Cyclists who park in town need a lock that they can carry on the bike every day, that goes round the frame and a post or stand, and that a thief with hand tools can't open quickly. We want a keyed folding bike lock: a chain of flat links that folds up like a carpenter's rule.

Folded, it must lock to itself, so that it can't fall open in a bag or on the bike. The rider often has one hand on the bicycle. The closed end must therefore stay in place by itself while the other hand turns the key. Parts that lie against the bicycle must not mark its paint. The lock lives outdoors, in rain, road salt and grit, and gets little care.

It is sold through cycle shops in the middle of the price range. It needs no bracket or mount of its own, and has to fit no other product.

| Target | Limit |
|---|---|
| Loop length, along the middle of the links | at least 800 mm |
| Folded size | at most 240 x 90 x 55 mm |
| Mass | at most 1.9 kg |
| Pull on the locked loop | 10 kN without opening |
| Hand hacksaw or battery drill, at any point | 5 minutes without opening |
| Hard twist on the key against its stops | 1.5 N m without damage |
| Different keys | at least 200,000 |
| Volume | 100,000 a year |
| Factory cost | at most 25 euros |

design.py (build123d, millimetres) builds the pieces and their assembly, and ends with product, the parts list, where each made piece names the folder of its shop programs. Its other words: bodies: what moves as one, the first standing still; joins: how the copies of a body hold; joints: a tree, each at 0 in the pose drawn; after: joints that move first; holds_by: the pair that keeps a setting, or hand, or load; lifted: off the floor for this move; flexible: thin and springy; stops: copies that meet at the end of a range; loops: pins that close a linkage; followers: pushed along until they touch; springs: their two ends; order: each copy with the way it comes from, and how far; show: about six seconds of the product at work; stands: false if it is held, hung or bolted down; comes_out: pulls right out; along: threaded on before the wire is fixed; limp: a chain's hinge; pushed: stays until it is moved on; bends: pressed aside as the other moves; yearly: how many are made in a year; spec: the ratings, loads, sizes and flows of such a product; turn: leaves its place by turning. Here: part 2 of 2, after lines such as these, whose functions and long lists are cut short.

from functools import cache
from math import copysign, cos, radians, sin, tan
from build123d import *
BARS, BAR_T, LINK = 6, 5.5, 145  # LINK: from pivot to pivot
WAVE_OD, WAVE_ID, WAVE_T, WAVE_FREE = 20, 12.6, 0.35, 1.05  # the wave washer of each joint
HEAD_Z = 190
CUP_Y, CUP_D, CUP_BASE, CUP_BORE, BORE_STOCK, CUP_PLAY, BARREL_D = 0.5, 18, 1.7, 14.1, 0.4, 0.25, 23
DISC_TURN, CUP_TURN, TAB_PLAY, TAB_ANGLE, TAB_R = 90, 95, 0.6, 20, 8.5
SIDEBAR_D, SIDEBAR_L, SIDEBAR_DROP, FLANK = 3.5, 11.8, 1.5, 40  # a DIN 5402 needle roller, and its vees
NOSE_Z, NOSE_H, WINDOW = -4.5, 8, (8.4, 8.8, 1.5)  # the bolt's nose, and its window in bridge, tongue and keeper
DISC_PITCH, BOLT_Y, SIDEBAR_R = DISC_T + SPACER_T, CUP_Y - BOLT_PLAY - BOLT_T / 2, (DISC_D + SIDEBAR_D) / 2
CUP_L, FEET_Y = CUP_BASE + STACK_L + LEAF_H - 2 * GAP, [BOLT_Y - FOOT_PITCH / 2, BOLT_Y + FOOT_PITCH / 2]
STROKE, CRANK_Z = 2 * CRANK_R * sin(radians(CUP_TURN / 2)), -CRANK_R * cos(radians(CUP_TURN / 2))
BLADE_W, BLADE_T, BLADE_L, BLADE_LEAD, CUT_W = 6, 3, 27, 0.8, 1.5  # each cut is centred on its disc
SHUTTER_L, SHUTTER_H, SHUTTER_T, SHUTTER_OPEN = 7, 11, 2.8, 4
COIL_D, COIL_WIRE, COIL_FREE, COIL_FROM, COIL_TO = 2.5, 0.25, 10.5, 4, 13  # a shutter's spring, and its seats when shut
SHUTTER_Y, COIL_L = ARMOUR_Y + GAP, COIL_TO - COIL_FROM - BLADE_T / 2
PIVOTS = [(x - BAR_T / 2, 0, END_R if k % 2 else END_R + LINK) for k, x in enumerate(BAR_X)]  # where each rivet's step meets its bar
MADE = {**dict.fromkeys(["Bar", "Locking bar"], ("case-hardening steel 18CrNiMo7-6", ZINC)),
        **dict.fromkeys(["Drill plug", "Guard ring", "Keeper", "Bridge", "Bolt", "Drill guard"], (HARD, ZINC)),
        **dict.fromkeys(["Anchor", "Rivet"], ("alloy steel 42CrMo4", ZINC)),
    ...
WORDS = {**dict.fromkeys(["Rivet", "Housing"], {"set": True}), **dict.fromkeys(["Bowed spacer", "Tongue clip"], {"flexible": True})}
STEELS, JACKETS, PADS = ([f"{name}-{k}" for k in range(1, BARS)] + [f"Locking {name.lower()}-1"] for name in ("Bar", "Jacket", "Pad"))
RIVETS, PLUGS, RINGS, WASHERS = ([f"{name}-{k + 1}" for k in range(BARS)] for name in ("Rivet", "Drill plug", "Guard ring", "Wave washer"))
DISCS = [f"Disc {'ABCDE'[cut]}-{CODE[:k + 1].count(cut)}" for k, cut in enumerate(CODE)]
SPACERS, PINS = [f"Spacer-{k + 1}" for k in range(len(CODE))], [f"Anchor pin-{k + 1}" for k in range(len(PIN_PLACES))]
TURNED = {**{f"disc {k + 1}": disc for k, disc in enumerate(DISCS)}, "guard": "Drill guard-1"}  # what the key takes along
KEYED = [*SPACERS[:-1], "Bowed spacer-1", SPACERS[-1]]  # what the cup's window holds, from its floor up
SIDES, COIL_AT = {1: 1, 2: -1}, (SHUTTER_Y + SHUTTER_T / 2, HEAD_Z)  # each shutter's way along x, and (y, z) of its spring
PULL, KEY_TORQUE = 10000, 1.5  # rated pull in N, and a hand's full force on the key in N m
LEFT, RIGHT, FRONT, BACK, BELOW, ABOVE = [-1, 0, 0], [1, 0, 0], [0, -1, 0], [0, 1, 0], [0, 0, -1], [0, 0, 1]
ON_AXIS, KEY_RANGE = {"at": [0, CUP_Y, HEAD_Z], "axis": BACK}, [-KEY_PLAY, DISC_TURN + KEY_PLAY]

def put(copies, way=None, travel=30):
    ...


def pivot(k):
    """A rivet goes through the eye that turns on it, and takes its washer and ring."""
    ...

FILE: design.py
def swing(first, second):
    """Bars 1 and 5 swing out by one angle and bars 2 and 4 by another, so that the tongue runs straight up or down."""
    angles = (-first, second, 0, -second, first, 0)
    return {f"pivot {k + 1}": a - b for k, (a, b) in enumerate(zip(angles, (0, *angles)))}


product = {
    "name": "Folding bicycle lock",
    "yearly": 100000,
    "stands": False,

    "pieces": {
        **{name: {"folder": name.lower().replace(" ", "_"), "material": material, "finish": finish, **WORDS.get(name, {})} for name, (material, finish) in MADE.items()},
        "Sidebar": {"bought": "hardened stainless needle roller 3.5 x 11.8, DIN 5402-3", "material": "hardened stainless steel, 58 HRC", "finish": "ground steel", "grams": 0.88},
        "Anchor pin": {"bought": "coiled spring pin ISO 8748 5 x 12, heavy duty, 23 kN in double shear", "material": "stainless spring steel 420, 460 to 560 HV",
                       "finish": "stainless steel", "grams": 1.4},
        "Wave washer": {"bought": f"wave spring washer {WAVE_ID} x {WAVE_OD} x {WAVE_T}, free height {WAVE_FREE}, 115 N at 0.6", "material": "stainless spring steel",
                        "finish": "stainless steel", "grams": 0.52, "flexible": True},
        "Screw": {"bought": "TAPPING 2.2x9.5"}},
    "bodies": {
        "head": ["Armour-1"], "cup": ["Cup-1", *SPACERS, "Bowed spacer-1"], "key": ["Key-1", "Key grip-1"], "sidebar": ["Sidebar-1"], "bolt": ["Bolt-1"],
        **{name: [copy] for name, copy in TURNED.items()}, **{f"shutter {k}": [f"Shutter-{k}"] for k in SIDES},
        **{f"bar {k + 1}": [STEELS[k], JACKETS[k], PADS[k], RIVETS[k], PLUGS[k], RINGS[k], WASHERS[k]] for k in range(BARS)}},
    "joins": [
        *[[outer, inner, "overmould"] for outer, inner in (*zip(JACKETS, STEELS), *zip(PADS, JACKETS), ("Key grip-1", "Key-1"))],
        *[[rivet, copy, "stake"] for rivet, steel, plug in zip(RIVETS, STEELS, PLUGS) for copy in (steel, plug)],  # the unhardened tail is flared orbitally, then clinched by the plug
        *[[pin, "Anchor-1", "press"] for pin in PINS]],
    "joints": [
        {"name": "cup", "type": "hinge", "on": "head", "moves": "cup", **ON_AXIS, "range": [0, CUP_TURN], "after": {"key.turn": KEY_RANGE[1]}},
        # The key slides only while it stands at 0 and the bolt is shut
        {"name": "key", "type": "turn-slide", "on": "cup", "moves": "key", **ON_AXIS, "range": {"slide": [0, BLADE_L], "turn": KEY_RANGE}, "comes_out": True},
        *[{"name": name, "type": "hinge", "on": "cup", "moves": name, **ON_AXIS, "range": [-TAB_PLAY, DISC_TURN + TAB_PLAY], "holds_by": [spacer, copy]}
          for (name, copy), spacer in zip(TURNED.items(), KEYED)],
        {"name": "sidebar", "type": "slide", "on": "cup", "moves": "sidebar", "at": [0, CUP_Y + CUP_L / 2, HEAD_Z + SIDEBAR_R], "axis": ABOVE, "range": [-SIDEBAR_DROP, 0]},
        {"name": "bolt", "type": "slide", "on": "head", "moves": "bolt", "at": [STROKE / 2, BOLT_Y, HEAD_Z + NOSE_Z], "axis": RIGHT, "range": [-STROKE, 0]},
        *[{"name": f"shutter {k}", "type": "slide", "on": "head", "moves": f"shutter {k}", "at": [side * COIL_FROM, *COIL_AT], "axis": [side, 0, 0],
           "range": [-BLADE_T / 2, SHUTTER_OPEN - BLADE_T / 2]} for k, side in SIDES.items()],
        # The first bar swings freely as far as the soft cover, and presses into it for 90 degrees and more
        *[{"name": f"pivot {k + 1}", "type": "hinge", "on": f"bar {k}" if k else "head", "moves": f"bar {k + 1}", "at": at, "axis": RIGHT,
           "range": [-360, 360] if k else [-86, 86], "limp": True, "lifted": True, "holds_by": [WASHERS[k], STEELS[k - 1] if k else "Anchor-1"]} for k, at in enumerate(PIVOTS)]],
    "loops": [{"between": ["bolt", "cup"], "type": "slot", "at": [STROKE / 2, BOLT_Y, HEAD_Z + CRANK_Z], "axis": BACK, "along": ABOVE}],
    "followers": [*[{"joint": name, "between": [copy, "Key-1"], "pushed": True} for name, copy in TURNED.items()],
                  *[{"joint": f"shutter {k}", "between": [f"Shutter-{k}", "Key-1"], "toward": -1} for k in SIDES],
                  # No spring: the flank of the housing's groove cams the sidebar in, and all eight notches must take it
                  {"joint": "sidebar", "between": ["Sidebar-1", DISCS[0]], "toward": -1}],
    "springs": [{"copy": f"Shutter spring-{k}", "from": [f"shutter {k}", [side * (COIL_TO - COIL_L), *COIL_AT]], "to": ["head", [side * COIL_TO, *COIL_AT]]}
                for k, side in SIDES.items()],
    "bends": [["Tongue clip-1", STEELS[-1]]],
    "stops": [*[{"joint": "cup", "at": at, "between": ["Cup-1", "Housing-1"]} for at in (0, CUP_TURN)],
              *[{"joint": "key.turn", "at": at, "between": [DISCS[0], "Cup-1"]} for at in KEY_RANGE]],
    "order": [
        *[{"group": f"link {k + 1}", "steps": [put(STEELS[k]), put(JACKETS[k], LEFT), put(PADS[k], LEFT), *(pivot(k + 1) if k + 1 < BARS else [])]} for k in range(BARS)],
        # Each rivet is flared, and its plug then pressed in, with the other bars swung aside
        {"group": "chain", "steps": [put("Anchor-1"), *pivot(0), *[put(copy, RIGHT) for k in range(BARS - 1) for copy in (f"@link {k + 1}", PLUGS[k])]]},
        {"group": "key", "steps": [put("Key-1"), put("Key grip-1", BACK)]},
        # The cylinder is greased, pressed together in a nest that guides the last spacer, staked shut, and tried with its key
        {"group": "cylinder", "steps": [put("Cup-1"), *[put(copy, BACK) for pair in zip(DISCS, KEYED) for copy in pair],
                                        put(KEYED[-1], BACK), put("Sidebar-1", BACK), put("Drill guard-1", BACK), put("Housing-1", FRONT)]},
        {"group": "latch", "steps": [put("Bolt-1"), put("Bridge-1", RIGHT)]},
        {"group": "works", "steps": [put("@cylinder"), put("@latch", BELOW), put("Tongue clip-1", ABOVE)]},
        {"group": "back", "steps": [put("Back shell-1"), *[put(f"{name}-{k}", FRONT) for name in ("Shutter", "Shutter spring") for k in SIDES]]},
        put("Armour-1"), put("Keeper-1", LEFT, 60), put(f"@link {BARS}", BELOW, 40), put("@works", LEFT, 60), put("@chain", LEFT), put(PLUGS[-1], RIGHT),
        put(", ".join(PINS[:2]), FRONT), put(", ".join(PINS[2:]), BACK), put("Front shell-1", FRONT), put("@back", BACK), put("Screw-1, Screw-2", BACK),
        put("Cover-1", ABOVE, 80), put("@key", BACK)],
    # The fingers turn the key, which takes the cup along by the tabs of the uncut discs, and back by the sidebar
    "spec": {"size": [83, None, 215], "grams": 1700, "work": [{"drive": "cup", "by": "finger", "out": "bolt", "travel": 8, "newtons": 20}],
             "loads": [{"on": STEELS[-1], "newtons": PULL, "way": BELOW, "at": PIVOTS[-1]}, {"on": STEELS[0], "newtons": PULL, "way": BELOW, "at": PIVOTS[1]},
                       {"joint": "cup", "newton_metres": KEY_TORQUE}]},
    "show": [
        {"move": {"key.turn": KEY_RANGE[1]}, "seconds": 0.6}, {"move": {"cup": CUP_TURN}, "seconds": 0.6},
        {"move": swing(0, 30), "seconds": 1}, {"move": swing(80, 105), "seconds": 2}, {"move": swing(80, 80), "seconds": 1},
        {"move": {"cup": 0}, "seconds": 0.5}, {"move": {"key.turn": KEY_RANGE[0]}, "seconds": 0.5}],
}
